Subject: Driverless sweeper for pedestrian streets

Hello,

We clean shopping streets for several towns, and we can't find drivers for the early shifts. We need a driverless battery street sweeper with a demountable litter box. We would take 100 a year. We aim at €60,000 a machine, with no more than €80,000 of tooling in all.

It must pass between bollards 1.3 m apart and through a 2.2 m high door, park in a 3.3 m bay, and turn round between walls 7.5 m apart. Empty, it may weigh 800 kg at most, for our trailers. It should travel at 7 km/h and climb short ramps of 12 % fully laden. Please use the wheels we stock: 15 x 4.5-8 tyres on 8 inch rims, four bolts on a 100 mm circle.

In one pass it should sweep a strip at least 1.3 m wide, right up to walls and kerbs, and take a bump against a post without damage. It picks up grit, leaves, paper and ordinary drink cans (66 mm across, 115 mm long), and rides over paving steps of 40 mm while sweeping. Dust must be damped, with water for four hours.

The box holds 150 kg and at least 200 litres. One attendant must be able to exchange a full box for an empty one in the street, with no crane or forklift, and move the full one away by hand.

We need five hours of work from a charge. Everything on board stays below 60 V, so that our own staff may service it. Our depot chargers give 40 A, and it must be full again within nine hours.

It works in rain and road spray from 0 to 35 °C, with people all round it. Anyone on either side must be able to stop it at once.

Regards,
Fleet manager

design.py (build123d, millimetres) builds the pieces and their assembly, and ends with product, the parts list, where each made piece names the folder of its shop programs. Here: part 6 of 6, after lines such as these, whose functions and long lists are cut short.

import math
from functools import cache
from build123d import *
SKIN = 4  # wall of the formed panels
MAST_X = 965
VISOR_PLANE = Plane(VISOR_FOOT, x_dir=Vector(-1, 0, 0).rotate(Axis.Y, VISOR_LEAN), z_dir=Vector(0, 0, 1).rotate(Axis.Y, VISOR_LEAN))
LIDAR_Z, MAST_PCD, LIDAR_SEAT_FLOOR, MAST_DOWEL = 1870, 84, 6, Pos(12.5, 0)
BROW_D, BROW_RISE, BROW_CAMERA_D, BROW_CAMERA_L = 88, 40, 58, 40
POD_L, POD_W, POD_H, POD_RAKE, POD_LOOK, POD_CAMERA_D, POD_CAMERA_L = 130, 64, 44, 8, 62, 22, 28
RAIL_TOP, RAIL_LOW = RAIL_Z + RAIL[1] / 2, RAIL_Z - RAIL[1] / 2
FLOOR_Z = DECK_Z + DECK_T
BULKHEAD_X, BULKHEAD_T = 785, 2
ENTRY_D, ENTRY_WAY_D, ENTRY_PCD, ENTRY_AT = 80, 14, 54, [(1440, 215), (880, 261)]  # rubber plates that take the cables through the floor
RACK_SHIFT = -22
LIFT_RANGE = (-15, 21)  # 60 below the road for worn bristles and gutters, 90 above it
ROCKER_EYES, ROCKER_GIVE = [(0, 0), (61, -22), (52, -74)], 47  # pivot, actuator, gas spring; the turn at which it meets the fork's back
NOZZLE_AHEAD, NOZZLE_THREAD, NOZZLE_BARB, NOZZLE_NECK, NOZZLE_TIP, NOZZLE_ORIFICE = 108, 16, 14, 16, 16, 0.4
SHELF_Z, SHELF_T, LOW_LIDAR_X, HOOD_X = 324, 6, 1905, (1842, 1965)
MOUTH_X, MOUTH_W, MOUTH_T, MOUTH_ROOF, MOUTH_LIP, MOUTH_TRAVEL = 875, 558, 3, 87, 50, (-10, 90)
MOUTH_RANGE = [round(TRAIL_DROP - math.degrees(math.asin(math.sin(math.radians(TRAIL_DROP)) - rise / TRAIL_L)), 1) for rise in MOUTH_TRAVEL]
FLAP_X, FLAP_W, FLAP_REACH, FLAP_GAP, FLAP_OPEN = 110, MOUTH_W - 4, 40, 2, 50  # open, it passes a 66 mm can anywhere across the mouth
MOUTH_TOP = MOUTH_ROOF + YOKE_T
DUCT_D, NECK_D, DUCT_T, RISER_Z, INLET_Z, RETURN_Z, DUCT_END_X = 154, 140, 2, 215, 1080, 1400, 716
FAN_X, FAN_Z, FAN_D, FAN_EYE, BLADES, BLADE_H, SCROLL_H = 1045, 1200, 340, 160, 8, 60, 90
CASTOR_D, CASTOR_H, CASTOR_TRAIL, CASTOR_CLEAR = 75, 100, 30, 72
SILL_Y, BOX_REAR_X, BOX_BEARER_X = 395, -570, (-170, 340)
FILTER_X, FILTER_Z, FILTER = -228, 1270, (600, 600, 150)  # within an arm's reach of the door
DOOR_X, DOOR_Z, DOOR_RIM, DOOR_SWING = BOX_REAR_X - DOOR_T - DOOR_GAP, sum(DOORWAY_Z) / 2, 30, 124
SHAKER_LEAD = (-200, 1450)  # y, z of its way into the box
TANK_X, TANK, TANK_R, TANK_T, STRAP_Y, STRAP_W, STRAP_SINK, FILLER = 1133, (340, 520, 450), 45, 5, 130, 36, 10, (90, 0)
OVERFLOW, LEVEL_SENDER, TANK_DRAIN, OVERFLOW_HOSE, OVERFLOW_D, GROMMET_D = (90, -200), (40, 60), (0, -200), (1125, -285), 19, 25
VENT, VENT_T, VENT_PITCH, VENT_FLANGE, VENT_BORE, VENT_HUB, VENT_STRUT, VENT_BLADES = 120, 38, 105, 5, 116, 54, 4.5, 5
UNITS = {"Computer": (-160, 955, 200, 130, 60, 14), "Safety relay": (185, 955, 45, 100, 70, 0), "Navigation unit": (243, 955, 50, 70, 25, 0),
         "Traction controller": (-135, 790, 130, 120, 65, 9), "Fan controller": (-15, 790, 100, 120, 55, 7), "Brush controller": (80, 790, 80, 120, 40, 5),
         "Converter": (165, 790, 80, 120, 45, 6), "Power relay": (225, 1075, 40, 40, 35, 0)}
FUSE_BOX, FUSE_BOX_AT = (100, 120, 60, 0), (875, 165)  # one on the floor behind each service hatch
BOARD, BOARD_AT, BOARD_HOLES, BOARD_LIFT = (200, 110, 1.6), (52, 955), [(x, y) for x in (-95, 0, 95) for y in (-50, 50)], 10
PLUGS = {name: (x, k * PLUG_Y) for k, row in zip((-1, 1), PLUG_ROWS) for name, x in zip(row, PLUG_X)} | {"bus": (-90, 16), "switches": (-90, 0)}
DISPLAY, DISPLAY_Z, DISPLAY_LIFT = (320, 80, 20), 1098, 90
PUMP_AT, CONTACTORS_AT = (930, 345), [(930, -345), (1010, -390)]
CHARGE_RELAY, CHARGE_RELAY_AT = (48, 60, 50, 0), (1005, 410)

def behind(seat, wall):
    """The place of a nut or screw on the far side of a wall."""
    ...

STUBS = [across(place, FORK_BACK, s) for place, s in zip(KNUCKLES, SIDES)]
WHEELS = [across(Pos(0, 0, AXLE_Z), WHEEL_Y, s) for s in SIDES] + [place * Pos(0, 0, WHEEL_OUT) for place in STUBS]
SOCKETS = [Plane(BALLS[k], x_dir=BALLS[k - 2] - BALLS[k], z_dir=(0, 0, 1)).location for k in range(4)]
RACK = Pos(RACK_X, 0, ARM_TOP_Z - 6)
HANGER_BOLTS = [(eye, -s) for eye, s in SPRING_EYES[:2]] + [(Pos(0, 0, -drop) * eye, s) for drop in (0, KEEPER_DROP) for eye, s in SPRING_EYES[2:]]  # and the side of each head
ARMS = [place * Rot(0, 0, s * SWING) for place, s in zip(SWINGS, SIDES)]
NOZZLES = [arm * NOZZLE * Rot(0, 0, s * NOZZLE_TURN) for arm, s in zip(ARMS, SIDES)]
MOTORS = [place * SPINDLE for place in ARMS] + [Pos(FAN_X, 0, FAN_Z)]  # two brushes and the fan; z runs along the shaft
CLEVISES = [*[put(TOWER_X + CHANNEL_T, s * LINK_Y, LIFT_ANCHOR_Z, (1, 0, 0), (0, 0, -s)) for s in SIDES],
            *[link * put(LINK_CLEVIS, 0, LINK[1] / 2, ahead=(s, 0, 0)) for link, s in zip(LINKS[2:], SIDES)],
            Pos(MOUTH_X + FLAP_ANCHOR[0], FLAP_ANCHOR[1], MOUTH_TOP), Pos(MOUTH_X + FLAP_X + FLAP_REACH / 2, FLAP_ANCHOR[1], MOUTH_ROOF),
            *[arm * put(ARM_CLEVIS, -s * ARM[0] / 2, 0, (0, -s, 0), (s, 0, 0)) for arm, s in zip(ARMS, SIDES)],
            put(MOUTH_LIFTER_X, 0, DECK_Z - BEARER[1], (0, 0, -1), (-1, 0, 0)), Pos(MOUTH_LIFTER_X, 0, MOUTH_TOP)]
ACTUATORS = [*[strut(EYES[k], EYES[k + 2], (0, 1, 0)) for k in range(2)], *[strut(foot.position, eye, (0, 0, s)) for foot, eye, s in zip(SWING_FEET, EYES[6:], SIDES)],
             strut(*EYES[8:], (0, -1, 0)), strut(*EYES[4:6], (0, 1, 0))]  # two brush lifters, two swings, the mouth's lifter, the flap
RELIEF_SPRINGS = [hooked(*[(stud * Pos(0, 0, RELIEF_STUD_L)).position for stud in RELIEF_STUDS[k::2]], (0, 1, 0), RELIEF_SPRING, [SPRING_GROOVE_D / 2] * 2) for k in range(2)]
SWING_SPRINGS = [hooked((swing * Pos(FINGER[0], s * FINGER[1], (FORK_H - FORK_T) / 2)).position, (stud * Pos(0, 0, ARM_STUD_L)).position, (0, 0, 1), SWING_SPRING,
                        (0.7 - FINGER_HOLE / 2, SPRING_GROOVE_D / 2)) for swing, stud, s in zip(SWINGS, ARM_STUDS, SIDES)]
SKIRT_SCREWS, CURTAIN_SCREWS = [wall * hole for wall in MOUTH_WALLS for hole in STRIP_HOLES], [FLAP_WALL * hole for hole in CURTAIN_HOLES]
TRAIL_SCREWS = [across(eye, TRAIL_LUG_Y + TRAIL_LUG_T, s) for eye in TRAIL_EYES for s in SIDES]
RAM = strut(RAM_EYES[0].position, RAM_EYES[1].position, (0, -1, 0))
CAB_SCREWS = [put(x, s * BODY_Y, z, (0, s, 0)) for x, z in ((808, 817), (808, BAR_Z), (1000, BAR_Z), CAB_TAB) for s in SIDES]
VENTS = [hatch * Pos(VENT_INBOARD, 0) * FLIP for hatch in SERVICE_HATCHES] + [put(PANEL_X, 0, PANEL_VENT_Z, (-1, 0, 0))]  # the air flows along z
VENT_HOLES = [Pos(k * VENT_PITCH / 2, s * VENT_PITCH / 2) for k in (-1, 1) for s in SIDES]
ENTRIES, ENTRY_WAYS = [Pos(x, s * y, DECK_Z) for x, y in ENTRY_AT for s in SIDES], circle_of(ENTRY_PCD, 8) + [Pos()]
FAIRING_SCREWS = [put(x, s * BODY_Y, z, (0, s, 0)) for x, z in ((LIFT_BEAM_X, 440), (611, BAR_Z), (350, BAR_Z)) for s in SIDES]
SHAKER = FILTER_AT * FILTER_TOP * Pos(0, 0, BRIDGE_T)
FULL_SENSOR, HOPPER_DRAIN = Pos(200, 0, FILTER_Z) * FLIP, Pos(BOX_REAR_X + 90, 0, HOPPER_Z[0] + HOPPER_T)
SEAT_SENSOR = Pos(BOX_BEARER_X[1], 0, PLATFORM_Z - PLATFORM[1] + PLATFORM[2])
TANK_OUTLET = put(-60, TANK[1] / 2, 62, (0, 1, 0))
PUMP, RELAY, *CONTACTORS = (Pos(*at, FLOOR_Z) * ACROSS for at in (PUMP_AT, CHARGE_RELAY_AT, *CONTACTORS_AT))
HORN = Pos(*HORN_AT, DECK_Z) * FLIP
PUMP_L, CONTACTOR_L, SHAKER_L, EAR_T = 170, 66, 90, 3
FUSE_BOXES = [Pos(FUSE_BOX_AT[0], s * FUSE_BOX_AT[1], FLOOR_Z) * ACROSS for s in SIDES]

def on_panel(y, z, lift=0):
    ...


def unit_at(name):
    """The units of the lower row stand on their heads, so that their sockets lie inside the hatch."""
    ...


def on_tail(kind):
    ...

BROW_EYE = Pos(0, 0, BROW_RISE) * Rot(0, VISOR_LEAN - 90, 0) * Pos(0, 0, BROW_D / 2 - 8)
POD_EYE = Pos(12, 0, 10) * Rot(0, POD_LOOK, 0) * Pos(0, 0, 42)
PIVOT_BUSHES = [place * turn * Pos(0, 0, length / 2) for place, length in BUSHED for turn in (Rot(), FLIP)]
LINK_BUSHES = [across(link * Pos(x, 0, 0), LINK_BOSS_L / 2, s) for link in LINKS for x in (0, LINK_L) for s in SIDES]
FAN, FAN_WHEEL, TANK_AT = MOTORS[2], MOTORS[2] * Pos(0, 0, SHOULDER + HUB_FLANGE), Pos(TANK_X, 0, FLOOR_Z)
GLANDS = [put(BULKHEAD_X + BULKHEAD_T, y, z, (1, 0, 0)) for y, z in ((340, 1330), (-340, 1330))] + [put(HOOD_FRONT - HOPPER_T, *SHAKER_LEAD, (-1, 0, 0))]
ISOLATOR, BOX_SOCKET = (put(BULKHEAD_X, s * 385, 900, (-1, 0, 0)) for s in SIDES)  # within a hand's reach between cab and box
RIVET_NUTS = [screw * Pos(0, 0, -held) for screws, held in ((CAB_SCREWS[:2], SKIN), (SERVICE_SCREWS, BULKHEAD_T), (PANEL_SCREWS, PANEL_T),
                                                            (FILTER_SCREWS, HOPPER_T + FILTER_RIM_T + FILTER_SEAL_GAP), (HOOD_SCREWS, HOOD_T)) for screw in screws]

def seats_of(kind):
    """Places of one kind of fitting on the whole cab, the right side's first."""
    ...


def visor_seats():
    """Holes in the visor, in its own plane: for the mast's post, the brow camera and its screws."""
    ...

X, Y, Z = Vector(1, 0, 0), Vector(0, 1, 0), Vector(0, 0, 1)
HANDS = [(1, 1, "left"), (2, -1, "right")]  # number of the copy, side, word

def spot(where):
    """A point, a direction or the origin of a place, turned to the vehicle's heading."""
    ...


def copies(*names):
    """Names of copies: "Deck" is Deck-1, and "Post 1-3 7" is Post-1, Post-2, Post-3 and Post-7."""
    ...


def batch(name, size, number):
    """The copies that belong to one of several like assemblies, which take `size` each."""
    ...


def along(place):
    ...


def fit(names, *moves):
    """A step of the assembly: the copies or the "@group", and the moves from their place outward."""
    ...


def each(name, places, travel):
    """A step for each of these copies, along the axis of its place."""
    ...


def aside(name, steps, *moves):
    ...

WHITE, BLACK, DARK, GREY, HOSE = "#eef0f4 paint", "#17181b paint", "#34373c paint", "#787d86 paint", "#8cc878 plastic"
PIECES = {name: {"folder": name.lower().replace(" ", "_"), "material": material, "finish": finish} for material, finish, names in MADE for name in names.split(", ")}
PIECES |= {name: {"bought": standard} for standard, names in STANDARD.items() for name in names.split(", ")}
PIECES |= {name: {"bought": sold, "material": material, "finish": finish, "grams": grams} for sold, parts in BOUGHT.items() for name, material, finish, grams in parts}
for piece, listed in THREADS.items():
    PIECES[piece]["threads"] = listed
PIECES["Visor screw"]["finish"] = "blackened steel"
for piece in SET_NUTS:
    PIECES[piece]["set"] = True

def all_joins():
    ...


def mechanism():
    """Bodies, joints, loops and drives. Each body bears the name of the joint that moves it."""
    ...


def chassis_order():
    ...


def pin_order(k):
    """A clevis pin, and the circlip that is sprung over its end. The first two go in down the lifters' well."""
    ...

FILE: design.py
def running_gear_order():
    steps = [fit(["Transaxle", "Half shaft 1 2"], Z * -300), fit("Axle bolt 1-4", Z * -200), fit("Axle nut 1 2", Z * 18, X * -60), fit("Axle nut 3 4", Z * 18, X * 32)]
    axle = [fit("Axle beam"), fit(["Pivot boss 1 2", "Knuckle stop 1 2"], Z * 100), *each("Pivot bush 1-4", PIVOT_BUSHES, 40), fit("Leaf spring 1 2", Z * 100), fit("U bolt 1-4", Z * 150),
            fit("Axle plate 1 2", Z * -60), fit("U bolt nut 1-8", Z * -40), fit("Spring sleeve 1 2", Y * 50)]
    steps += [*aside("front axle", axle, Z * -300), fit("Spring sleeve 3-6", X * -60)]
    for k, (_, s) in enumerate(HANGER_BOLTS, 1):
        steps += [fit(f"Hanger bolt {k}", Y * s * 70), fit(f"Hanger nut {k}", Y * s * -17, X * 50, Z * -300)]
    steps += [fit(["Rack housing", "Rack"], Z * -400), fit("Rack screw 1-4", X * -60)]
    for k, s, hand in HANDS:
        out = along(STUBS[k - 1])
        steps += [*aside(f"knuckle {hand}", [fit(f"Knuckle {hand}"), fit(f"Stub axle {k}", out * 40)], out * 250),
                  fit(f"Kingpin {k}", Z * 120), fit(f"Kingpin circlip {k}", Z * -40),
                  *aside(f"hub {hand}", [fit(f"Wheel hub {k}"), fit([f"Bearing cup {k}", f"Bearing cone {k}"], out * -60), fit([f"Bearing cup {k + 2}", f"Bearing cone {k + 2}"], out * 60),
                                         fit(f"Hub seal {k}", out * -40)], out * 150),
                  fit(f"Stub washer {k}", out * 60), fit(f"Stub nut {k}", out * 60), fit(f"Stub nut {k + 2}", out * 60), fit(f"Grease cap {k}", out * 60)]
        rod = SOCKETS[k - 1].x_axis.direction
        steps += aside(f"tie rod {hand}", [fit(f"Tie rod {k}"), fit(f"Tie rod nut {k}", rod * -40), fit(f"Tie rod nut {k + 2}", rod * 40),
                                           fit([f"Ball socket {k}", f"Ball stud {k}"], rod * -40), fit([f"Ball socket {k + 2}", f"Ball stud {k + 2}"], rod * 40)], Z * 25, X * 4, rod * 500)
    return steps + [fit("Ball stud nut 1-4", Z * -40), fit("Battery 1 2", Z * -400), fit("Pack screw 1-8", Z * -150)]


def wheel_order():
    steps = []
    for k, place in enumerate(WHEELS, 1):
        out = along(place)  # the tyre is levered over the rim's lip
        steps += [*aside(f"wheel {k}", [fit(f"Rim {k}"), fit(f"Tyre {k}", out * 150)], out * 200), fit(batch("Wheel bolt", 4, k), out * 80),
                  *aside(f"cap {k}", [fit(f"Hub cap {k}"), fit(f"Cap ring {k}", out * -30)], out * 80)]
    return steps


def hub_order(k, *hub):
    """A motor's screws and key, the steps that put its hub on."""
    out = along(MOTORS[k - 1])
    return [fit(batch("Motor screw", 4, k), out * 110), fit(f"Key {k}", MOTORS[k - 1].x_axis.direction * 10, out * 110), *hub,
            fit(f"Shaft washer {k}", out * 60), fit(f"Shaft screw {k}", out * 60)]


def trail_order(numbers):
    return [*each(f"Link washer {numbers}", TRAIL_SCREWS, 20), *each(f"Link screw {numbers}", TRAIL_SCREWS, 40)]


def mouth_order():
    screws = SKIRT_SCREWS + CURTAIN_SCREWS
    flap = [fit("Mouth flap"), fit(["Hinge socket 3 4", "Clevis 6"], Z * 40), fit("Hinge pin 3", Y * 60), fit("Hinge pin 4", Y * -60)]
    mouth = [fit("Mouth"), fit("Mouth skid 1 2", Z * 100), fit("Mouth yoke", Z * 100), fit(["Mouth neck", "Clevis 5 10", "Mouth lug 1 2"], Z * 60), *aside("flap", flap, Z * 100),
             *[fit(f"Mouth skirt {k}", Z * -90) for k in range(1, 4)], fit("Flap curtain", Z * -90), fit(["Skirt strip 1-3", "Flap strip"], Z * -90),
             *each("Skirt screw 1-11", screws, 22), *each("Skirt nut 1-11", screws, -15)]
    frame = [fit("Link tie"), fit("Mouth link 1 2", Z * 60), fit("Link bush 17 21", Y * -30), fit("Link bush 18 22", Y * 30)]
    mouth += aside("lower mouth links", frame, Z * 250)
    for k, s, hand in HANDS:
        mouth += [*aside(f"mouth link {hand}", [fit(f"Mouth link {k + 2}"), fit(f"Link bush {k + 18} {k + 22}", Y * s * -30)], Z * 100),
                  fit(f"Mouth wheel {k}", Y * s * 40), fit(f"Shoulder screw {k}", Y * s * 60), fit(f"Shoulder nut {k}", Y * s * -20, Z * -80)]
    mouth += [*trail_order("1-4"), *[fit(f"Link nut {k} {k + 2}", Y * s * -10, X * -150) for k, s, _ in HANDS],
              fit(["Flap actuator", "Flap rod"], Z * 100), *pin_order(5), *pin_order(6)]
    return [fit("Riser cuff", Z * -250), fit(["Lifter housing 3", "Lifter rod 3"], Z * -500), *pin_order(9), *aside("mouth", mouth, Z * -450),
            *trail_order("5-8"), *each("Link nut 5-8", TRAIL_SCREWS, -30), *pin_order(10)]


def fan_order():
    wheel = [fit("Fan disc"), fit("Fan vane 1-8", Z * 40), fit("Fan shroud", Z * 40), fit("Drive hub 3", Z * -60), fit("Fan screw 1-4", Z * 120)]  # balanced as one
    lid = [fit("Fan lid"), fit("Fan inlet", Z * 40), fit("Return duct", X * -200), fit("Fan guard", X * -40)]
    return [fit(["Fan motor", "Fan shaft"], Z * -70, Y * 600), *hub_order(3, *aside("fan wheel", wheel, Z * 100, X * 600)), fit("Lid spacer 1-4", Z * 100),
            *aside("fan lid", lid, X * 700), fit("Lid screw 1-4", Z * 105), fit("Port seal 1 2", X * -100), fit("Port ring 1 2", X * -60)]


def brush_order():
    steps = []
    for k, s, hand in HANDS:
        linkage = [fit(f"Carrier {k}"), fit(f"Swing fork {hand}", X * 40), fit([f"Swing anchor {k}", f"Swing stop {k}", f"Relief stud {k + 2}"], X * 100),
                   fit(batch("Strut lug", 2, k), Y * s * -40), fit(f"Anchor bush {k}", Z * -80),
                   *aside(f"rocker {hand}", [fit(f"Rocker stop {k}"), fit(f"Rocker plate {2 * k - 1}", Z * s * -20), fit(f"Rocker plate {2 * k}", Z * s * 20)], X * 200),
                   *pin_order(k + 10), fit([f"Strut tube {k}", f"Strut rod {k}"], Y * s * -60), *pin_order(k + 14), *pin_order(k + 16)]
        for n in (k, k + 2):
            link = [fit(f"Lift link {n}"), fit(f"Link boss {n} {n + 4}", Y * 70), *(each(f"Clevis {n}", CLEVISES, 40) if n > 2 else []), *each(batch("Link bush", 4, n), LINK_BUSHES, 30)]
            linkage += [*aside(f"link {n}", link, X * -100), fit(f"Link pin {n + 4}", Y * s * 90), fit(f"Link circlip {n + 4}", Y * s * -40)]
        steps += [*aside(f"linkage {hand}", linkage, X * 75, Z * -500), fit(f"Link pin {k} {k + 2}", Y * s * 90), fit(f"Link circlip {k} {k + 2}", Y * s * -10),
                  fit([f"Lifter housing {k}", f"Lifter rod {k}"], X * 20, Z * 58, along(ACTUATORS[k - 1][0]) * -400), *pin_order(k), *pin_order(k + 2),
                  fit(f"Relief spring {k}", (X + Z) * 25)]
        out, down, jet = ARMS[k - 1].x_axis.direction, along(MOTORS[k - 1]), along(NOZZLES[k - 1])
        arm = [fit(f"Brush arm {k}"), fit([f"Pivot boss {k + 2}", f"Motor plate {k}"], Z * 100), fit(f"Clevis {k + 6}", along(CLEVISES[k + 5]) * 60), fit(f"Arm stud {k}", Z * 40),
               *each(batch("Pivot bush", 2, k + 2), PIVOT_BUSHES, 40), fit(f"Nozzle {k}", jet * 40), fit(f"Nozzle nut {k}", jet * -40),
               fit([f"Brush motor {k}", f"Brush shaft {k}"], down * -150), *hub_order(k, fit(f"Drive hub {k}", down * 110))]
        steps += [*aside(f"arm {hand}", arm, out * 300), fit(f"Kingpin {k + 2}", Z * 120), fit(f"Kingpin circlip {k + 2}", Z * -40),
                  fit([f"Actuator housing {k}", f"Actuator rod {k}"], X * 400), *pin_order(k + 12), *pin_order(k + 6), fit(f"Swing spring {k}", Z * 40),
                  fit(f"Brush {k}", down * 100), fit(batch("Hub screw", 4, k), down * 160)]
    return steps


def lift_order():
    levers = [fit("Torque tube"), *[fit(f"{name} {k}", Y * s * 320) for name in ("Lift crank", "Lift lever") for k, s, _ in HANDS], *each("Pivot bush 9 10", PIVOT_BUSHES, 40)]
    platform = [fit("Platform rail 1 2"), fit("Platform tie", Z * 60), fit(["Roller track 1 2", "Rod collar 1-4"], Z * -60), fit("Lift rod 1-4", Z * -60), fit("Rod screw 1-4", Z * 60),
                fit("Seat sensor", Z * -60), fit("Sensor nut 1", Z * 40), fit("Sensor nut 2", Z * -40)]
    return [*aside("levers", levers, Z * 400), fit("Lever shaft", Y * 800), *[fit(f"Lever {name} {k}", Y * s * 200) for name in ("washer", "screw") for k, s, _ in HANDS],
            fit(["Ram housing", "Ram rod"], Z * -300), fit("Ram pin 1 2", Y * 60), fit("Link circlip 9 10", Y * -10), fit("Deck", Z * 200, X * -1400), fit("Deck screw 1-4", Z * 40),
            *aside("platform", platform, Z * 400), *[fit(f"{name} {k}", Y * s * way) for name, way in (("Track roller", 200), ("Roller nut", -40)) for k, s, _ in HANDS]]


def vent_order(k):
    out = along(VENTS[k - 1])
    nuts = [fit(f"Vent nut {n}", out * 17, ((VENTS[k - 1] * hole).position - VENTS[k - 1].position) * 0.4) for n, hole in enumerate(VENT_HOLES, 4 * k - 3)]
    return [fit([f"Cooling fan {k}", f"Cooling rotor {k}"], out * 60), fit(batch("Vent screw", 4, k), out * -100), *nuts]


def electrics_order():
    panel = [fit("Electrical panel"), fit([*UNITS, "Board standoff 1-6", "Display standoff 1-4"], X * 40), fit("Unit screw 1-16", X * 100), fit("Control board", X * 100),
             fit("Board screw 1-6", X * 100), *vent_order(3), fit("Display", X * 40), fit("Display screw 1-4", X * 40)]
    tank = [fit("Water tank"), fit(["Tank filler", "Tank overflow", "Level sender"], Z * 450), fit("Tank outlet", Y * 60), fit("Tank drain", Z * -40), fit("Tank strap 1 2", Z * 500)]
    return [fit("Lifter cover", Z * 200), fit("Cover screw 9-11", Z * 40), *aside("tank", tank, Z * 30, Y * 750),
            fit("Strap screw 1-4", Z * 20), fit(["Pump", "Contactor 1 2", "Charge relay"], Z * 100), fit("Floor screw 1-8", Z * 100), fit(["Fuse box", "Drive fuse box"], Z * 60, X * -300),
            fit("Floor screw 9-12", Z * 100, X * -300), *aside("panel", panel, X * 700), fit("Panel screw 1-4", X * 150),
            fit("Low lidar", X * 150), fit("Low lidar screw 1 2", Z * -40), fit("Sounder 2", Z * -50), fit("Socket nut 7", Z * 50)]


def skin_order():
    pods, clips, screws, brow = seats_of("pod"), seats_of("clip"), seats_of("visor"), VISOR_PLANE.location * visor_seats()[1][2].location
    cab = [fit("Cab right"), fit("Cab left", Y * 100), fit(["Nose tape", "Roof tape"], (X + Z) * -30),
           *each("Clip screw 1 2", clips, 30), *each("Lead clip 1 2", clips, -30), *each("Clip nut 1 2", clips, -30),
           *each("Sonar gasket 1-7", seats_of("sonar"), 40), *each("Fisheye gasket", seats_of("lens"), 40),
           *each("Sonar 1-7", seats_of("sonar"), 40), *each("Fisheye camera", seats_of("lens"), 40),
           *each("Sonar nut 1-7", seats_of("sonar"), -40), *each("Fisheye nut", seats_of("lens"), -40), fit("Nose floor", X * -1200), fit("Nose nut 1-6", Z * -30),
           fit("Key switch", Y * -60), fit("Water inlet", Y * 60), *each("Start button 1 2", seats_of("button"), 60), *each("Stop button 1 2", seats_of("stop"), 60),
           *each("Button nut 1 2", seats_of("button"), -60), *each("Panel nut 1-4", seats_of("key") + seats_of("stop"), -60),
           *each("Side pod 1 2", pods, 40), *each("Side camera 1 2", [pod * POD_EYE for pod in pods], 60), *[fit(f"Light strip {hand}", (X + Y * s) * 40) for _, s, hand in HANDS],
           fit("Visor seal", VISOR_PLANE.z_dir * 300), *each("Visor nut 1-8", screws, 30), *each("Visor spacer 1-8", screws, 30)]
    cap = [fit("Visor cap"), fit("Brow pod", along(brow) * 40), fit("Brow camera", along(brow * BROW_EYE) * 60)]
    tail = [fit("Tail panel"), fit(["Tail lamp 1 2", "Sonar gasket 8 9", "Fisheye gasket 2", "Charge socket", "Sounder"], X * -60), fit(["Sonar 8 9", "Fisheye camera 2"], X * -60),
            fit(["Socket nut 1-3 6", "Sonar nut 8 9", "Fisheye nut 2"], X * 60)]
    covers = [step for k in (1, 2) for step in aside(f"service cover {k}", [fit(f"Service cover {k}"), fit(f"Vent filter {k}", X * -40), *vent_order(k)], X * -100)]
    steps = [*aside("cab", cab, Z * 1800), fit("Nose screw 1-6", Z * -200), *covers, fit("Cover screw 1-8", X * -40),
             *aside("visor cap", cap, Z * 300, X * 600), *each("Visor washer 3 4 7 8", screws, 20), *each("Visor screw 3 4 7 8", screws, 30), fit("Post seal", Z * 250),
             fit("Mast dowel", Z * 40), *aside("mast", [fit("Mast"), fit("Lidar seat", Z * 40), fit("Mast screw 1-3", Z * 40)], Z * 300), fit("Mast nut", Z * 40), fit("Lidar", Z * 40), fit("Lidar screw 1-3", Z * 90),
             fit("Visor", VISOR_PLANE.z_dir * 300), *each("Visor washer 1 2 5 6", screws, 20), *each("Visor screw 1 2 5 6", screws, 30), fit("Visor flashing", X * 100),
             *aside("tail", tail, X * -200), fit("Tail screw 1 2", X * -40)]
    for k, s, hand in HANDS:
        numbers = " ".join(str(n) for n in range(k, len(CAB_SCREWS + FAIRING_SCREWS) + 1, 2))
        steps += [fit(f"Fairing {hand}", Y * s * 200), *[fit(f"{name} {numbers}", Y * s * 40) for name in ("Skin sleeve", "Skin pad", "Cab washer")],
                  fit([f"Bulkhead screw {k}", *[f"{name} screw {k} {k + 2} {k + 4}" for name in ("Fairing", "Cab")]], Y * s * 40)]
    return steps


def box_order():
    frame = [fit("Sill 1 2"), fit("Box bearer 1 2", Z * 60), fit("Leg hoop 1 2", Z * -60), fit("Leg tie", X * -60), fit("Leg plug 1-4", Z * -40),
             fit(["Leg saddle 1-8", "Lock hook 1 2"], Z * 60), fit("Locating cone 1 2", Z * -40), fit("Hopper trough", Z * 60),
             fit("Filter shelf", Z * 300), fit("Hopper top", Z * 800), fit("Deflector", X * -1300), fit(["Box hoop 1 2", "Hopper rib 5 6"], Z * 800),
             fit(["Side bracket 1-4", "Hopper rib 1 2"], Y * 200), fit(["Side bracket 5-8", "Hopper rib 3 4"], Y * -200), fit("Rear wall", X * -60), fit("Hinge pin 1 2", X * -40)]
    cassette = [fit("Filter"), fit("Shaker bridge", Z * 40), fit(["Bridge screw 1 2", "Shaker"], Z * 40), fit("Shaker screw 1 2", Z * 80)]
    fittings = [*each("Rivet nut 15-30", RIVET_NUTS, 30), *[fit([f"Castor {part} {k}" for part in ("head", "fork", "wheel")], Z * -40) for k in range(1, 5)],
                fit("Box hood", (X + Z) * 300), fit("Hood screw 1-4", X * 40), fit("Hood screw 5-8", Z * 40), fit("Gland 3", X * -900, Z * -300, X * -500), fit("Gland nut 3", X * 40),
                fit("Hopper drain", Z * 60, X * -200), fit("Socket nut 5", Z * -60), fit("Sonar gasket 10", Z * -40), fit("Sonar 10", Z * -40),
                fit("Sonar nut 10", Z * 40, X * -450, Z * -300, X * -500), fit("Filter seal", Z * -90, X * -700),
                *aside("filter", cassette, Z * -230, X * -700), fit("Filter screen", Z * -90, X * -700), fit("Filter screw 1-8", Z * -90, X * -700),
                fit("Box side left", Y * 100), fit("Box side right", Y * -100), fit("Door seal", X * -40)]
    door = [*aside("door", [fit("Door"), fit("Hinge socket 1 2", Y * 40)], Z * 40, X * -200), fit(["Latch body", "Latch handle"], X * -60), fit("Panel nut 5", X * 40), fit("Latch cam", X * 40)]
    return aside("box", frame + fittings + door, Z * 100, X * -1400) + [fit(f"Lock pin {k}", Y * s * -60) for k, s, _ in HANDS]


def cable(d, *way, finish="black rubber"):
    """A cable along corner points, bent round each at 3.5 diameters. A name among them is the body that carries the points after it."""
    body, corners = "frame", []
    for item in way:
        if isinstance(item, str):
            body = item
        else:
            corners += [(body, Vector(point)) for point in (item if isinstance(item, list) else [item])]
    legs = [b[1] - a[1] for a, b in zip(corners, corners[1:])]
    reach = [0, *(3.5 * d * math.tan(math.radians(a.get_angle(b)) / 2) + 1 for a, b in zip(legs, legs[1:])), 0]
    through = []
    for n, leg in enumerate(legs):
        run = leg.normalized() * min(1, 0.96 * leg.length / (reach[n] + reach[n + 1] or 1))
        through += [[corners[n][0], spot(corners[n][1] + run * reach[n]), spot(leg.normalized())], [corners[n + 1][0], spot(corners[n + 1][1] - run * reach[n + 1]), spot(leg.normalized())]]
    return {"d": d, "finish": finish, "through": through}


def on(place, *points):
    return [(place * Pos(point)).position for point in points]


def plug(name, y=0, x=1460):
    """A socket on a unit, y to the left of its middle, or on the control board; and the point ahead of it where its cable turns."""
    if name in PLUGS:
        mouth, = on(on_panel(*BOARD_AT, BOARD_LIFT + BOARD[2]), PLUGS[name])
    else:
        mouth, = on(Pos(0, y, 0) * unit_at(name), (0, 14 - UNITS[name][3] / 2, UNITS[name][4] + 8))
    return [mouth, Vector(x, mouth.Y, mouth.Z)]


def into(name, y=0, x=1460):
    return plug(name, y, x)[::-1]


def back_of(place, deep, lead=30):
    return on(place, (0, 0, -deep - lead), (0, 0, -deep))


def fuse(s, y, z):
    """A terminal of the fuse box on that side, y outboard of its middle, and the point over it where its cable turns."""
    stud, = on(Pos(0, s * y, 0) * FUSE_BOXES[s < 0], (0, 14 - FUSE_BOX[1] / 2, FUSE_BOX[2] + 8))
    return [stud, Vector(stud.X, stud.Y, z)]


def down(s, way, top, low, rear=False):
    """Down through one way of a cable entry in the cab floor. Way 0 is the foremost, 2 the outermost, 8 the middle one."""
    x, y, _ = (Pos(*ENTRY_AT[rear]) * ENTRY_WAYS[way]).position
    return [(x, s * y, top), (x, s * y, low)]


def lane(s, way, z, end):
    """Down from the panel, and rearward under the bearers between posts and guides."""
    return down(s, way, 700, z) + [(1400, s * 130, z), (end, s * 130, z)]


def round_side(s, z, x=1445):
    """From the panel's front, back round its edge."""
    return [(x, s * 314, z), (1280, s * 320, z)]


def back_and_down(s, way, z, x=1445):
    """From the panel back past the tank, and down through the rear cable entry."""
    return round_side(s, z, x) + [(945, s * 318, 840)] + down(s, way, 780, 470.5, rear=True)


def over_pack(s, y):
    """Rearward between a pack and the bearers, inward past the sweep of the lock pin, and down to pass under the lift's torque tube."""
    inboard = s * (y - 40)
    return [(790, s * y, 470.5), (340, s * y, 470.5), (255, inboard, 470.5), (170, inboard, 430)]


def relay(y, z):
    """A terminal of the charge relay, y to the left of its middle, and the point over it where its cable turns."""
    stud, = on(Pos(0, y, 0) * RELAY, (0, 14 - CHARGE_RELAY[1] / 2, CHARGE_RELAY[2] + 8))
    return [stud, Vector(stud.X, stud.Y, z)]


def power_cables():
    """Each branch has its own fuse and its own return. Single cores: 13 is 50 mm2, 11 is 35. Twin cores: 14 is 10 mm2, 10 is 4, 8 is 1.5. Three cores: 16 is 10 mm2."""
    plus, minus = {"finish": "#d85a14 plastic"}, {"finish": "black rubber"}
    (x, y), (x2, y2) = CONTACTORS_AT
    forward = lambda s, y, z, end: [(921, s * y, z), (end, s * y, z)]
    return [
        *[cable(11, (x, 366, 480), (x, -366, 480), **pole) for x, pole in ((637, plus), (653, minus))],
        cable(13, (725, 410, 472), (880, 410, 472), down(1, 2, 760, 472, rear=True)[::-1], on(ISOLATOR, (-10, 0, -115), (-10, 0, -48)), **plus),
        cable(13, on(ISOLATOR, (10, 0, -48), (10, 0, -136)), fuse(1, 38, 900)[::-1], **plus),
        cable(13, (725, 385, 472), (861, 385, 472), down(1, 3, 680, 472, rear=True)[::-1], fuse(1, 22, 680)[::-1], **minus),
        cable(13, fuse(1, -38, 990), (1022, 127, 990), (1022, y, 990), (x2 - 16, y2, 800), (x2 - 16, y2, 603), **plus),  # 200 A
        cable(13, (x2 + 16, y2, 603), (x2 + 16, y2, 660), (x + 16, y, 660), (x + 16, y, 603), **plus),  # the two contactors lie in series
        cable(13, fuse(1, -23, 1005), (1020, 142, 990), (1020, -127, 990), fuse(-1, -38, 1005)[::-1], **minus),
        cable(13, (x - 16, y, 603), (x - 16, y, 660), fuse(-1, 39, 660)[::-1], **plus),
        cable(14, fuse(1, 6, 720), relay(-11, 720)[::-1], **plus),  # 50 A
        cable(14, relay(11, 695), down(1, 0, 695, 470.5, rear=True), over_pack(1, 203), (-350, 203, 430), back_of(on_tail("socket")[0], 36, 116), **plus),
        cable(10, fuse(1, -9, 800), forward(1, 318, 800, 1450), into("Converter", 28, 1450), **plus),  # 20 A
        cable(11, fuse(-1, 26, 740), forward(-1, 318, 740, 1470), into("Traction controller", -52, 1470), **plus),  # 150 A
        cable(11, fuse(-1, 14, 755), forward(-1, 318, 755, 1484), into("Traction controller", -38, 1484), **minus),
        cable(14, fuse(-1, 1, 772), forward(-1, 316, 772, 1500), into("Fan controller", -10, 1500), **plus),  # 60 A
        cable(10, fuse(-1, -11, 790), forward(-1, 314, 790, 1515), into("Brush controller", -8, 1515), **plus),  # 25 A
        cable(8, fuse(-1, -20, 700), down(-1, 6, 700, 470.5, rear=True), (930, -130, 470.5), (1100, -130, 465), on(RACK, (3, 40, 320), (3, 40, 256)), **plus),  # 10 A
        cable(8, fuse(-1, -28, 715), down(-1, 5, 715, 470.5, rear=True), (790, -200, 470.5), (255, -200, 470.5), (200, -200, 425), (-330, -200, 425), (-380, -110, 425),
              "ram housing", on(RAM[0], (-58, 100, 57), (-58, 32, 57)), **plus),  # 10 A
        *[cable(11, plug("Traction controller", 14 * k - 10, 1482 + 12 * k), lane(-1, way, 428 + 13 * k, 330), (150 + 16 * k, 95, 400), (150 + 16 * k, 95, 256 - 2 * abs(k)), **plus)
          for k, way in zip((-1, 0, 1), (2, 8, 4))],  # three phases
        cable(7, plug("Traction controller", 16, 1452), back_and_down(-1, 4, 850), over_pack(-1, 236)[:3], (200, -130, 445), (150, 190, 400), (150, 262, 320), (150, 262, 250)),  # encoder and brake
        cable(16, plug("Fan controller", -35, 1476), (1476, -316, 868), (1200, -322, 868), (FAN_X, -322, 1030), (FAN_X, -60, 1030), **plus),  # three phases
        cable(6, plug("Fan controller", -22, 1440), round_side(-1, 882, 1440), (FAN_X + 25, -305, 1030), (FAN_X + 25, -54.5, 1030)),  # five cores to the Hall sensors, two to the thermistor
        cable(7, plug("Converter", 16, 1470), into("Power relay", 9, 1425)),
        cable(7, plug("Power relay", -9, 1425), into("motors", x=1445)),
        cable(5, plug("Converter", -14, 1455), into("supply", x=1430)),
        cable(6, plug("Converter", -28, 1450), into("Computer", 85, 1450)),
        cable(5, plug("Converter", 6, 1462), into("Safety relay", -14, 1462))]

def drive_cables():
    cables = [
        cable(6, plug("mouth", x=1475), lane(1, 4, 447, 640), "mouth housing", on(ACTUATORS[4][0], (-110, 0, 37), (-60, 0, 37))),
        cable(6, plug("flap", x=1450), back_and_down(-1, 7, 872), (945, -112, 470.5), (1110, -112, 400), (1110, -131, 225),
              "flap housing", on(ACTUATORS[5][0], (-30, 0, 125), (-30, 0, 98))),
        cable(6, plug("pump", x=1450), (1440, 312, 1001), (1280, 318, 990), (880, 330, 700), (880, 345, 596)),
        cable(5, plug("shaker", x=1425), (1425, -312, 1035), (1280, -312, 1035), back_of(BOX_SOCKET, 24, 60)),
        cable(6, on(BOX_SOCKET, (0, 30, 27), (0, 330, 27)), (755, -290, 1230), (745, -290, 1080),  # slack enough to lower the filter and unplug the shaker
              "box", (730, -200, 1080), (730, *SHAKER_LEAD), (FILTER_X - 200, *SHAKER_LEAD), on(SHAKER, (-200, -110, 34), (0, -110, 34), (0, -SHAKER_L / 2, 34))),
        cable(4, "box", on(SHAKER, (6, -SHAKER_L / 2, 34), (6, -90, 34), (380, -90, 34)), back_of(FULL_SENSOR, 22, 60)),  # branches off at the shaker's plug
        cable(4, plug("cooling", x=1434), round_side(1, 895, 1434), (1290, 240, 1040), on(VENTS[2], (-VENT, 0, VENT_T / 2), (-VENT / 2, 0, VENT_T / 2)))]
    for k, s, hand in HANDS:
        arm, carrier, swing = ARMS[k - 1], f"carrier {hand}", f"brush swing {hand}"
        cables += [
            cable(6, plug(f"lift {hand}", x=1490), down(s, 6, 710, 485), (1450, s * 120, 485), (1500, s * 120, 600),
                  f"brush lift {hand} housing", on(ACTUATORS[k - 1][0], (-94, 0, 45), (-60, 0, 45))),
            cable(6, plug(f"swing {hand}", x=1505), down(s, 7, 710, 460), (1690, s * 135, 460), carrier, (1690, s * 38, 290), (1700, s * 38, 212), (1790, s * 38, 212),
                  f"{swing} housing", on(ACTUATORS[k + 1][0], (-92, s * 20, 140), (-38, 0, 140), (-38, 0, 114))),
            cable(4, plug("cooling", x=1434), round_side(s, 905, 1434), (945, s * 318, 870), (850, s * 235, 850), on(VENTS[k - 1], (0, -s * VENT, VENT_T / 2), (0, -s * VENT / 2, VENT_T / 2))),  # unplugs at the cover
            cable(9, plug("Brush controller", s * 25, 1530), down(s, 0, 710, 450), (1640, s * 260, 430), carrier, (1665, s * 275, 215),
                  swing, on(arm, (110, s * 40, 0), (215, s * 40, 0), (215, s * 40, 150)), on(MOTORS[k - 1], (-105, 0, -228), (-57, 0, -228))),
            cable(8, (975, 345 + s * 10, 601), (975, 345 + s * 10, 650 - s * 10), (1380, 322 + s * 6, 650 - s * 10), *([] if s > 0 else [(1459, 200, 692)]),
                  down(s, 1, 640 if s > 0 else 692, 462), (1640, s * 275, 440), carrier, (1665, s * 292, 215), swing, on(arm, (115, s * 52, 0), (235, s * 52, 0), (260, s * 62, 190)),
                  on(MOTORS[k - 1], (0, -s * 64, -200), (10, -s * 55, -275), (94, 0, -275)), back_of(NOZZLES[k - 1], NOZZLE_THREAD + NOZZLE_BARB, 29), finish=HOSE)]
    return cables + [cable(12, back_of(seats_of("key")[1], 36, 60)[::-1], (1000, 345, 1070), on(TANK_AT, (*FILLER, TANK[2] + 100), (*FILLER, TANK[2] + 28)), finish=HOSE),
                     cable(12, on(TANK_AT * TANK_OUTLET, (0, 0, 24), (0, 0, 85)), on(PUMP, (0, -PUMP_L / 2, 44)), finish=HOSE),
                     cable(OVERFLOW_D, on(TANK_AT, (*OVERFLOW, TANK[2] + 24), (*OVERFLOW, TANK[2] + 100)), (*OVERFLOW_HOSE, FLOOR_Z + TANK[2] + 100), (*OVERFLOW_HOSE, RAIL_LOW), finish=HOSE)]


def signal_cables():
    sonars, rear_sonars, lamps, leads = seats_of("sonar"), on_tail("sonar"), on_tail("lamp"), seats_of("lead")
    brow, charger = VISOR_PLANE.location * visor_seats()[1][2].location, on_tail("socket")[0]
    cables = [
        *[cable(5, plug("Safety relay", -9 - 3 * k, 1490), (1490, -290, 885), (1400, -332, 850), (x + 70, y + 13, 560), (x + CONTACTOR_L / 2, y, 560))
          for k, (x, y) in enumerate(CONTACTORS_AT)],  # a contactor's coil and its mirror contact
        cable(5, plug("Safety relay", -7, 1468), into("Traction controller", 27, 1468)),  # enable, and the brake's supply
        cable(4, plug("Safety relay", -2, 1458), into("Fan controller", 32, 1458)),  # enable
        cable(4, plug("Safety relay", 0, 1448), back_and_down(1, 8, 915), over_pack(1, 222), (-362, 222, 430), on(charger, (-11, 0, -130), (-11, 0, -36))),  # plug present
        cable(4, relay(0, 625), down(1, 4, 625, 470.5, rear=True), over_pack(1, 230), (-370, 230, 430), on(charger, (0, 11, -125), (0, 11, -36))),  # pilot
        cable(4, relay(0, 615), down(1, 1, 615, 470.5, rear=True), (705, 320, 470.5), (705, 366, 472)),  # the packs' permit to charge
        cable(5, (695, 366, 485), (695, -366, 485)),  # permit and CAN, from pack to pack
        cable(4, plug("Computer", -60, 1450), back_and_down(-1, 3, 925), (800, -396, 470.5), (725, -396, 472)),  # the packs' CAN
        cable(4, plug("Safety relay", 6, 1445), into("Power relay", 0, 1415)),
        cable(4, plug("Safety relay", -5, 1450), into("switches", x=1440)),  # tells the board that it has pulled in
        cable(4, plug("Computer", 78, 1475), into("Safety relay", 3, 1475)),  # the computer can trip it
        cable(4, plug("Converter", -4, 1455), (1455, -312, 852), (1280, -335, 830), back_of(seats_of("key")[0], 36, 45)),  # the key wakes the converter
        cable(4, plug("Computer", 32, 1460), into("Traction controller", 40, 1460)),  # CAN, from one controller to the next
        cable(4, plug("Traction controller", 52, 1442), into("Fan controller", 10, 1442)),
        cable(4, plug("Fan controller", 20, 1432), into("Brush controller", 8, 1432)),
        cable(4, plug("Brush controller", 14, 1445), lane(1, 5, 458, 1260), on(RACK, (15, 40, 300), (15, 40, 256))),
        cable(4, on(RACK, (-9, 40, 256), (-9, 40, 283)), (1180, 130, 425), (-380, 130, 425), "ram housing", on(RAM[0], (-58, -100, 57), (-58, -32, 57))),
        cable(4, plug("seat", x=1466), lane(1, 3, 464, 470), (430, 60, 400), (BOX_BEARER_X[1], 0, 400), "box lift", on(SEAT_SENSOR, (0, 0, -20))),
        cable(4, plug("level", x=1440), round_side(1, 885, 1440), (1240, 300, 1020), on(TANK_AT, (*LEVEL_SENDER, TANK[2] + 49), (*LEVEL_SENDER, TANK[2] + 14))),
        cable(4, plug("Computer", -82, 1440), round_side(-1, 915, 1440), back_of(BOX_SOCKET, 24, 40)),  # the sonar in the hopper
        cable(5, plug("Computer", 70, 1440), into("bus", x=1440)),
        cable(5, plug("Computer", 55, 1490), into("Navigation unit", 0, 1490)),
        cable(5, plug("Computer", 40, 1448), on(on_panel(0, DISPLAY_Z, DISPLAY_LIFT), (-120, -DISPLAY[1] / 2, 10))),
        cable(6, plug("Computer", -88, 1445), round_side(-1, 904), (MAST_X, -320, 1486), (MAST_X, 0, 1486), (MAST_X, 0, LIDAR_Z)),
        cable(5, plug("Computer", 25, 1510), down(1, 2, 710, 495), (1760, 27, 490), (1780, 27, 332.5), (LOW_LIDAR_X - 30, 27, 332.5)),
        cable(4, plug("Computer", 10, 1432), (1415, -100, 1160), back_of(leads[2], 0, 40), on(brow, (0, 0, -8), (0, 0, BROW_RISE - 6))),
        cable(4, plug("Computer", -5, 1520), (1620, -20, 650), (1750, 0, 560), back_of(seats_of("lens")[0], 22, 12)),
        cable(4, plug("Computer", -15, 1438), lane(-1, 5, 468, 100), (-120, -130, 430), (-380, -130, 430), back_of(on_tail("lens")[0], 22, 100)),
        cable(4, plug("Computer", -25, 1444), lane(-1, 3, 460, 100), (-120, -130, 422), (-370, -130, 422), (-380, -240, 400), back_of(rear_sonars[1], 22)),
        cable(4, back_of(rear_sonars[1], 22, 80)[::-1], (-400, -240, 385), (-400, 240, 385), back_of(rear_sonars[0], 22, 80)),
        cable(4, plug("Computer", -35, 1500), (1570, -250, 700), back_of(sonars[0], 22)),
        *[cable(4, back_of(sonars[a], 22)[::-1], back_of(sonars[b], 22)) for a, b in ((0, 1), (1, 4), (3, 2), (6, 5))],
        cable(5, plug("tail left", x=1462), lane(1, 8, 437, -370), back_of(lamps[0], 24, 84)),
        cable(5, plug("tail right", x=1436), back_and_down(-1, 8, 1000, 1436), over_pack(-1, 222), (-370, -222, 430), back_of(lamps[1], 24, 84)),
        cable(4, plug("reverse", x=1436), back_and_down(1, 7, 1010, 1436), over_pack(1, 215), (-385, 215, 430), back_of(on_tail("sounder")[0], 30, 75)),
        cable(4, plug("horn", x=1480), on(HORN, (0, 0, -190), (0, 0, -30))),
        cable(5, plug("switches", x=1432), round_side(-1, 990, 1432), back_of(seats_of("key")[0], 36)),
        cable(4, plug("visor", x=1500), (1560, -60, 760), back_of(leads[1], 0))]
    for k, s, hand in HANDS:
        n, pod = 2 - k, seats_of("pod")[2 - k]
        cables += [
            cable(6, plug("Safety relay", 6 + 6 * s, 1455), round_side(s, 925, 1452), on(GLANDS[k - 1], (0, 0, 58), (0, 0, -37)), back_of(seats_of("stop")[n], 40)),
            cable(4, plug("Safety relay", 12 + 3 * s, 1448), round_side(s, 935, 1448), back_of(seats_of("button")[n], 30)),  # reset
            cable(4, plug("Computer", -52 + 6 * s, 1442), round_side(s, 895), back_of(sonars[3 + 3 * n], 22)),
            cable(3, plug("Computer", -72 + 5 * s, 1436), round_side(s, 945, 1436), on(behind(seats_of("clip")[n], SKIN + 0.5), *[(-16, -s * y, z) for y, z in ((60, 30), (10, 3), (-10, 3), (-40, 30))]),
                  on(pod, (0, 0, -40), (0, 0, 4)), on(pod * POD_EYE, (0, 0, -POD_CAMERA_L))),
            cable(4, plug(f"strip {hand}", x=1470), (1500, s * 270, 800), (1440, s * 380, 600), back_of(leads[3 * n], 0))]
    return cables


if __name__ == "__main__":
    product = {
        "name": "Driverless street sweeper",
        "yearly": 100,
        "pieces": PIECES,
        "joins": all_joins(),
        **mechanism(),
        "stops": [{"joint": "door", "at": DOOR_SWING, "between": copies("Door", "Rear wall")}]
                 + [{"joint": f"rocker {hand}", "at": at, "between": copies(*pair)} for k, _, hand in HANDS
                    for at, pair in ((0, (f"Rocker stop {k}", f"Swing anchor {k}")), (ROCKER_GIVE, (f"Rocker plate {2 * k}", f"Swing fork {hand}")))],
        "bends": [copies("Riser cuff", "Mouth neck")],  # the links carry the neck 3 to either side of the riser's middle
        "springs": [{"copy": f"{name}-{k}", "from": [start, spot(place)], "to": [end, spot(place * Pos(0, 0, length))]} for k, _, hand in HANDS
                    for name, (place, length), start, end in (("Relief spring", RELIEF_SPRINGS[k - 1], "frame", f"carrier {hand}"),
                                                              ("Swing spring", SWING_SPRINGS[k - 1], f"carrier {hand}", f"brush swing {hand}"))],
        "rolls": {"along": spot(X), "wheels": [[f"{axle} wheel {hand}", f"Tyre-{k + n}"] for axle, n in (("rear", 0), ("front", 2)) for k, _, hand in HANDS]
                  + [[f"mouth wheel {hand}", f"Mouth wheel-{k}"] for k, _, hand in HANDS]},
        "tools": [{"on": "Hopper trough-1", "at": spot((60, 0, 900)), "payload_kg": 150}],
        # Rails. 51.2 V, 130 A running, 245 A peak: two fused packs in parallel, through the isolator to the fuse box, whose fuses feed two contactors in series (200 A),
        #   the charge relay (50 A) and the converter (20 A). 24 V, 25 A and 12 V, 12 A: from the converter, which the key switch wakes.
        # Charging, 40 A: the socket is dead until the charger's 12 V pilot (4) pulls the charge relay in, through the permit contacts of both packs (4, 5).
        #   The socket's plug-present switch (4) lies in the safety relay's loop, so nothing drives while it is plugged in. The packs tell charge and faults by CAN (4).
        # 51.2 V behind the contactors, each from its own fuse in the drive fuse box: traction controller (150 A) to the transaxle's motor (three 11 cables, 136 A at peak),
        #   encoder and brake (7); fan controller (60 A) to the fan motor (16) and its Hall sensors (6); brush controller (25 A) to the brush motors and their Hall sensors (9);
        #   steering servo (10 A) and ram (10 A), which have their own drivers. CAN runs from the computer through all five (4).
        # 24 V, always on: control board, through its 5 A fuse, with position lights, left and right turn lights in the strips (4) and tail lamps (5), visor seal,
        #   horn and reversing sounder (4), three cooling fans (4), seat sensor, level sender, inputs from key switch and safety relay, and CAN to the computer.
        # 24 V through the power relay and the board's 15 A fuse: six bridges to the small actuators, each cable with its potentiometer's cores (6); pump and shaker.
        # 24 V: safety relay. Both stop buttons lie in its two channels (6). Each channel drops one contactor (5); further contacts cut the brake's supply, so that it falls in,
        #   the enables of traction (5) and fan (4), and the power relay (4). It pulls in again only when a start button is pressed (4)
        #   and the mirror contacts show both contactors open. The lamps stay lit.
        # 12 V: computer, and through it lidars, cameras, sonars, display and navigation unit. It sweeps only with the box seated and locked,
        #   and stops when the sonar in the hopper finds that full.
        "cables": power_cables() + drive_cables() + signal_cables(),
        "order": chassis_order() + running_gear_order() + mouth_order() + fan_order() + brush_order() + lift_order() + electrics_order() + wheel_order() + skin_order() + box_order(),
        "show": [
            {"move": {"brush lift left": LIFT_RANGE[1], "brush lift right": LIFT_RANGE[1], "mouth lift": MOUTH_RANGE[1], "box lift": -CASTOR_CLEAR}, "seconds": 1},
            {"move": {"brush lift left": 0, "brush lift right": 0, "mouth lift": 0, "box lift": 0, "steering": -RACK_SHIFT}, "seconds": 1},
            {"move": {"roll": 600, "brush swing left": 29, "brush swing right": 29, "brush left": 900, "brush right": 900, "fan": 3600,
                      "rocker left": 0, "rocker right": 0}, "seconds": 2.5, "steady": True},  # the gas springs keep the rockers on their stops
            {"move": {"roll": 900, "steering": -40, "brush swing left": -10, "brush swing right": -10, "brush left": 1440, "brush right": 1440, "fan": 5760, "flap": FLAP_OPEN,
                      "rocker left": 0, "rocker right": 0}, "seconds": 1.5, "steady": True},
        ],
        "carries": [{"on": ["Hopper trough-1"], "newtons": 1470}],
        "spec": {"grams": 717000,
                 "volts": 51.2, "watts": 3300, "run_hours": 5, "mates": [["Wheel hub-1", "PCD 100"]],
                 "flows": [{"of": "air", "in": spot((MOUTH_X, 0, MOUTH_TOP + 10)), "out": spot((DUCT_END_X + 10, 0, INLET_Z)), "bore": 130},
                           {"of": "air", "in": spot((DUCT_END_X + 10, 0, RETURN_Z)), "out": spot((BULKHEAD_X + 15, 180, FAN_Z + SCROLL_H / 2))}]},
    }
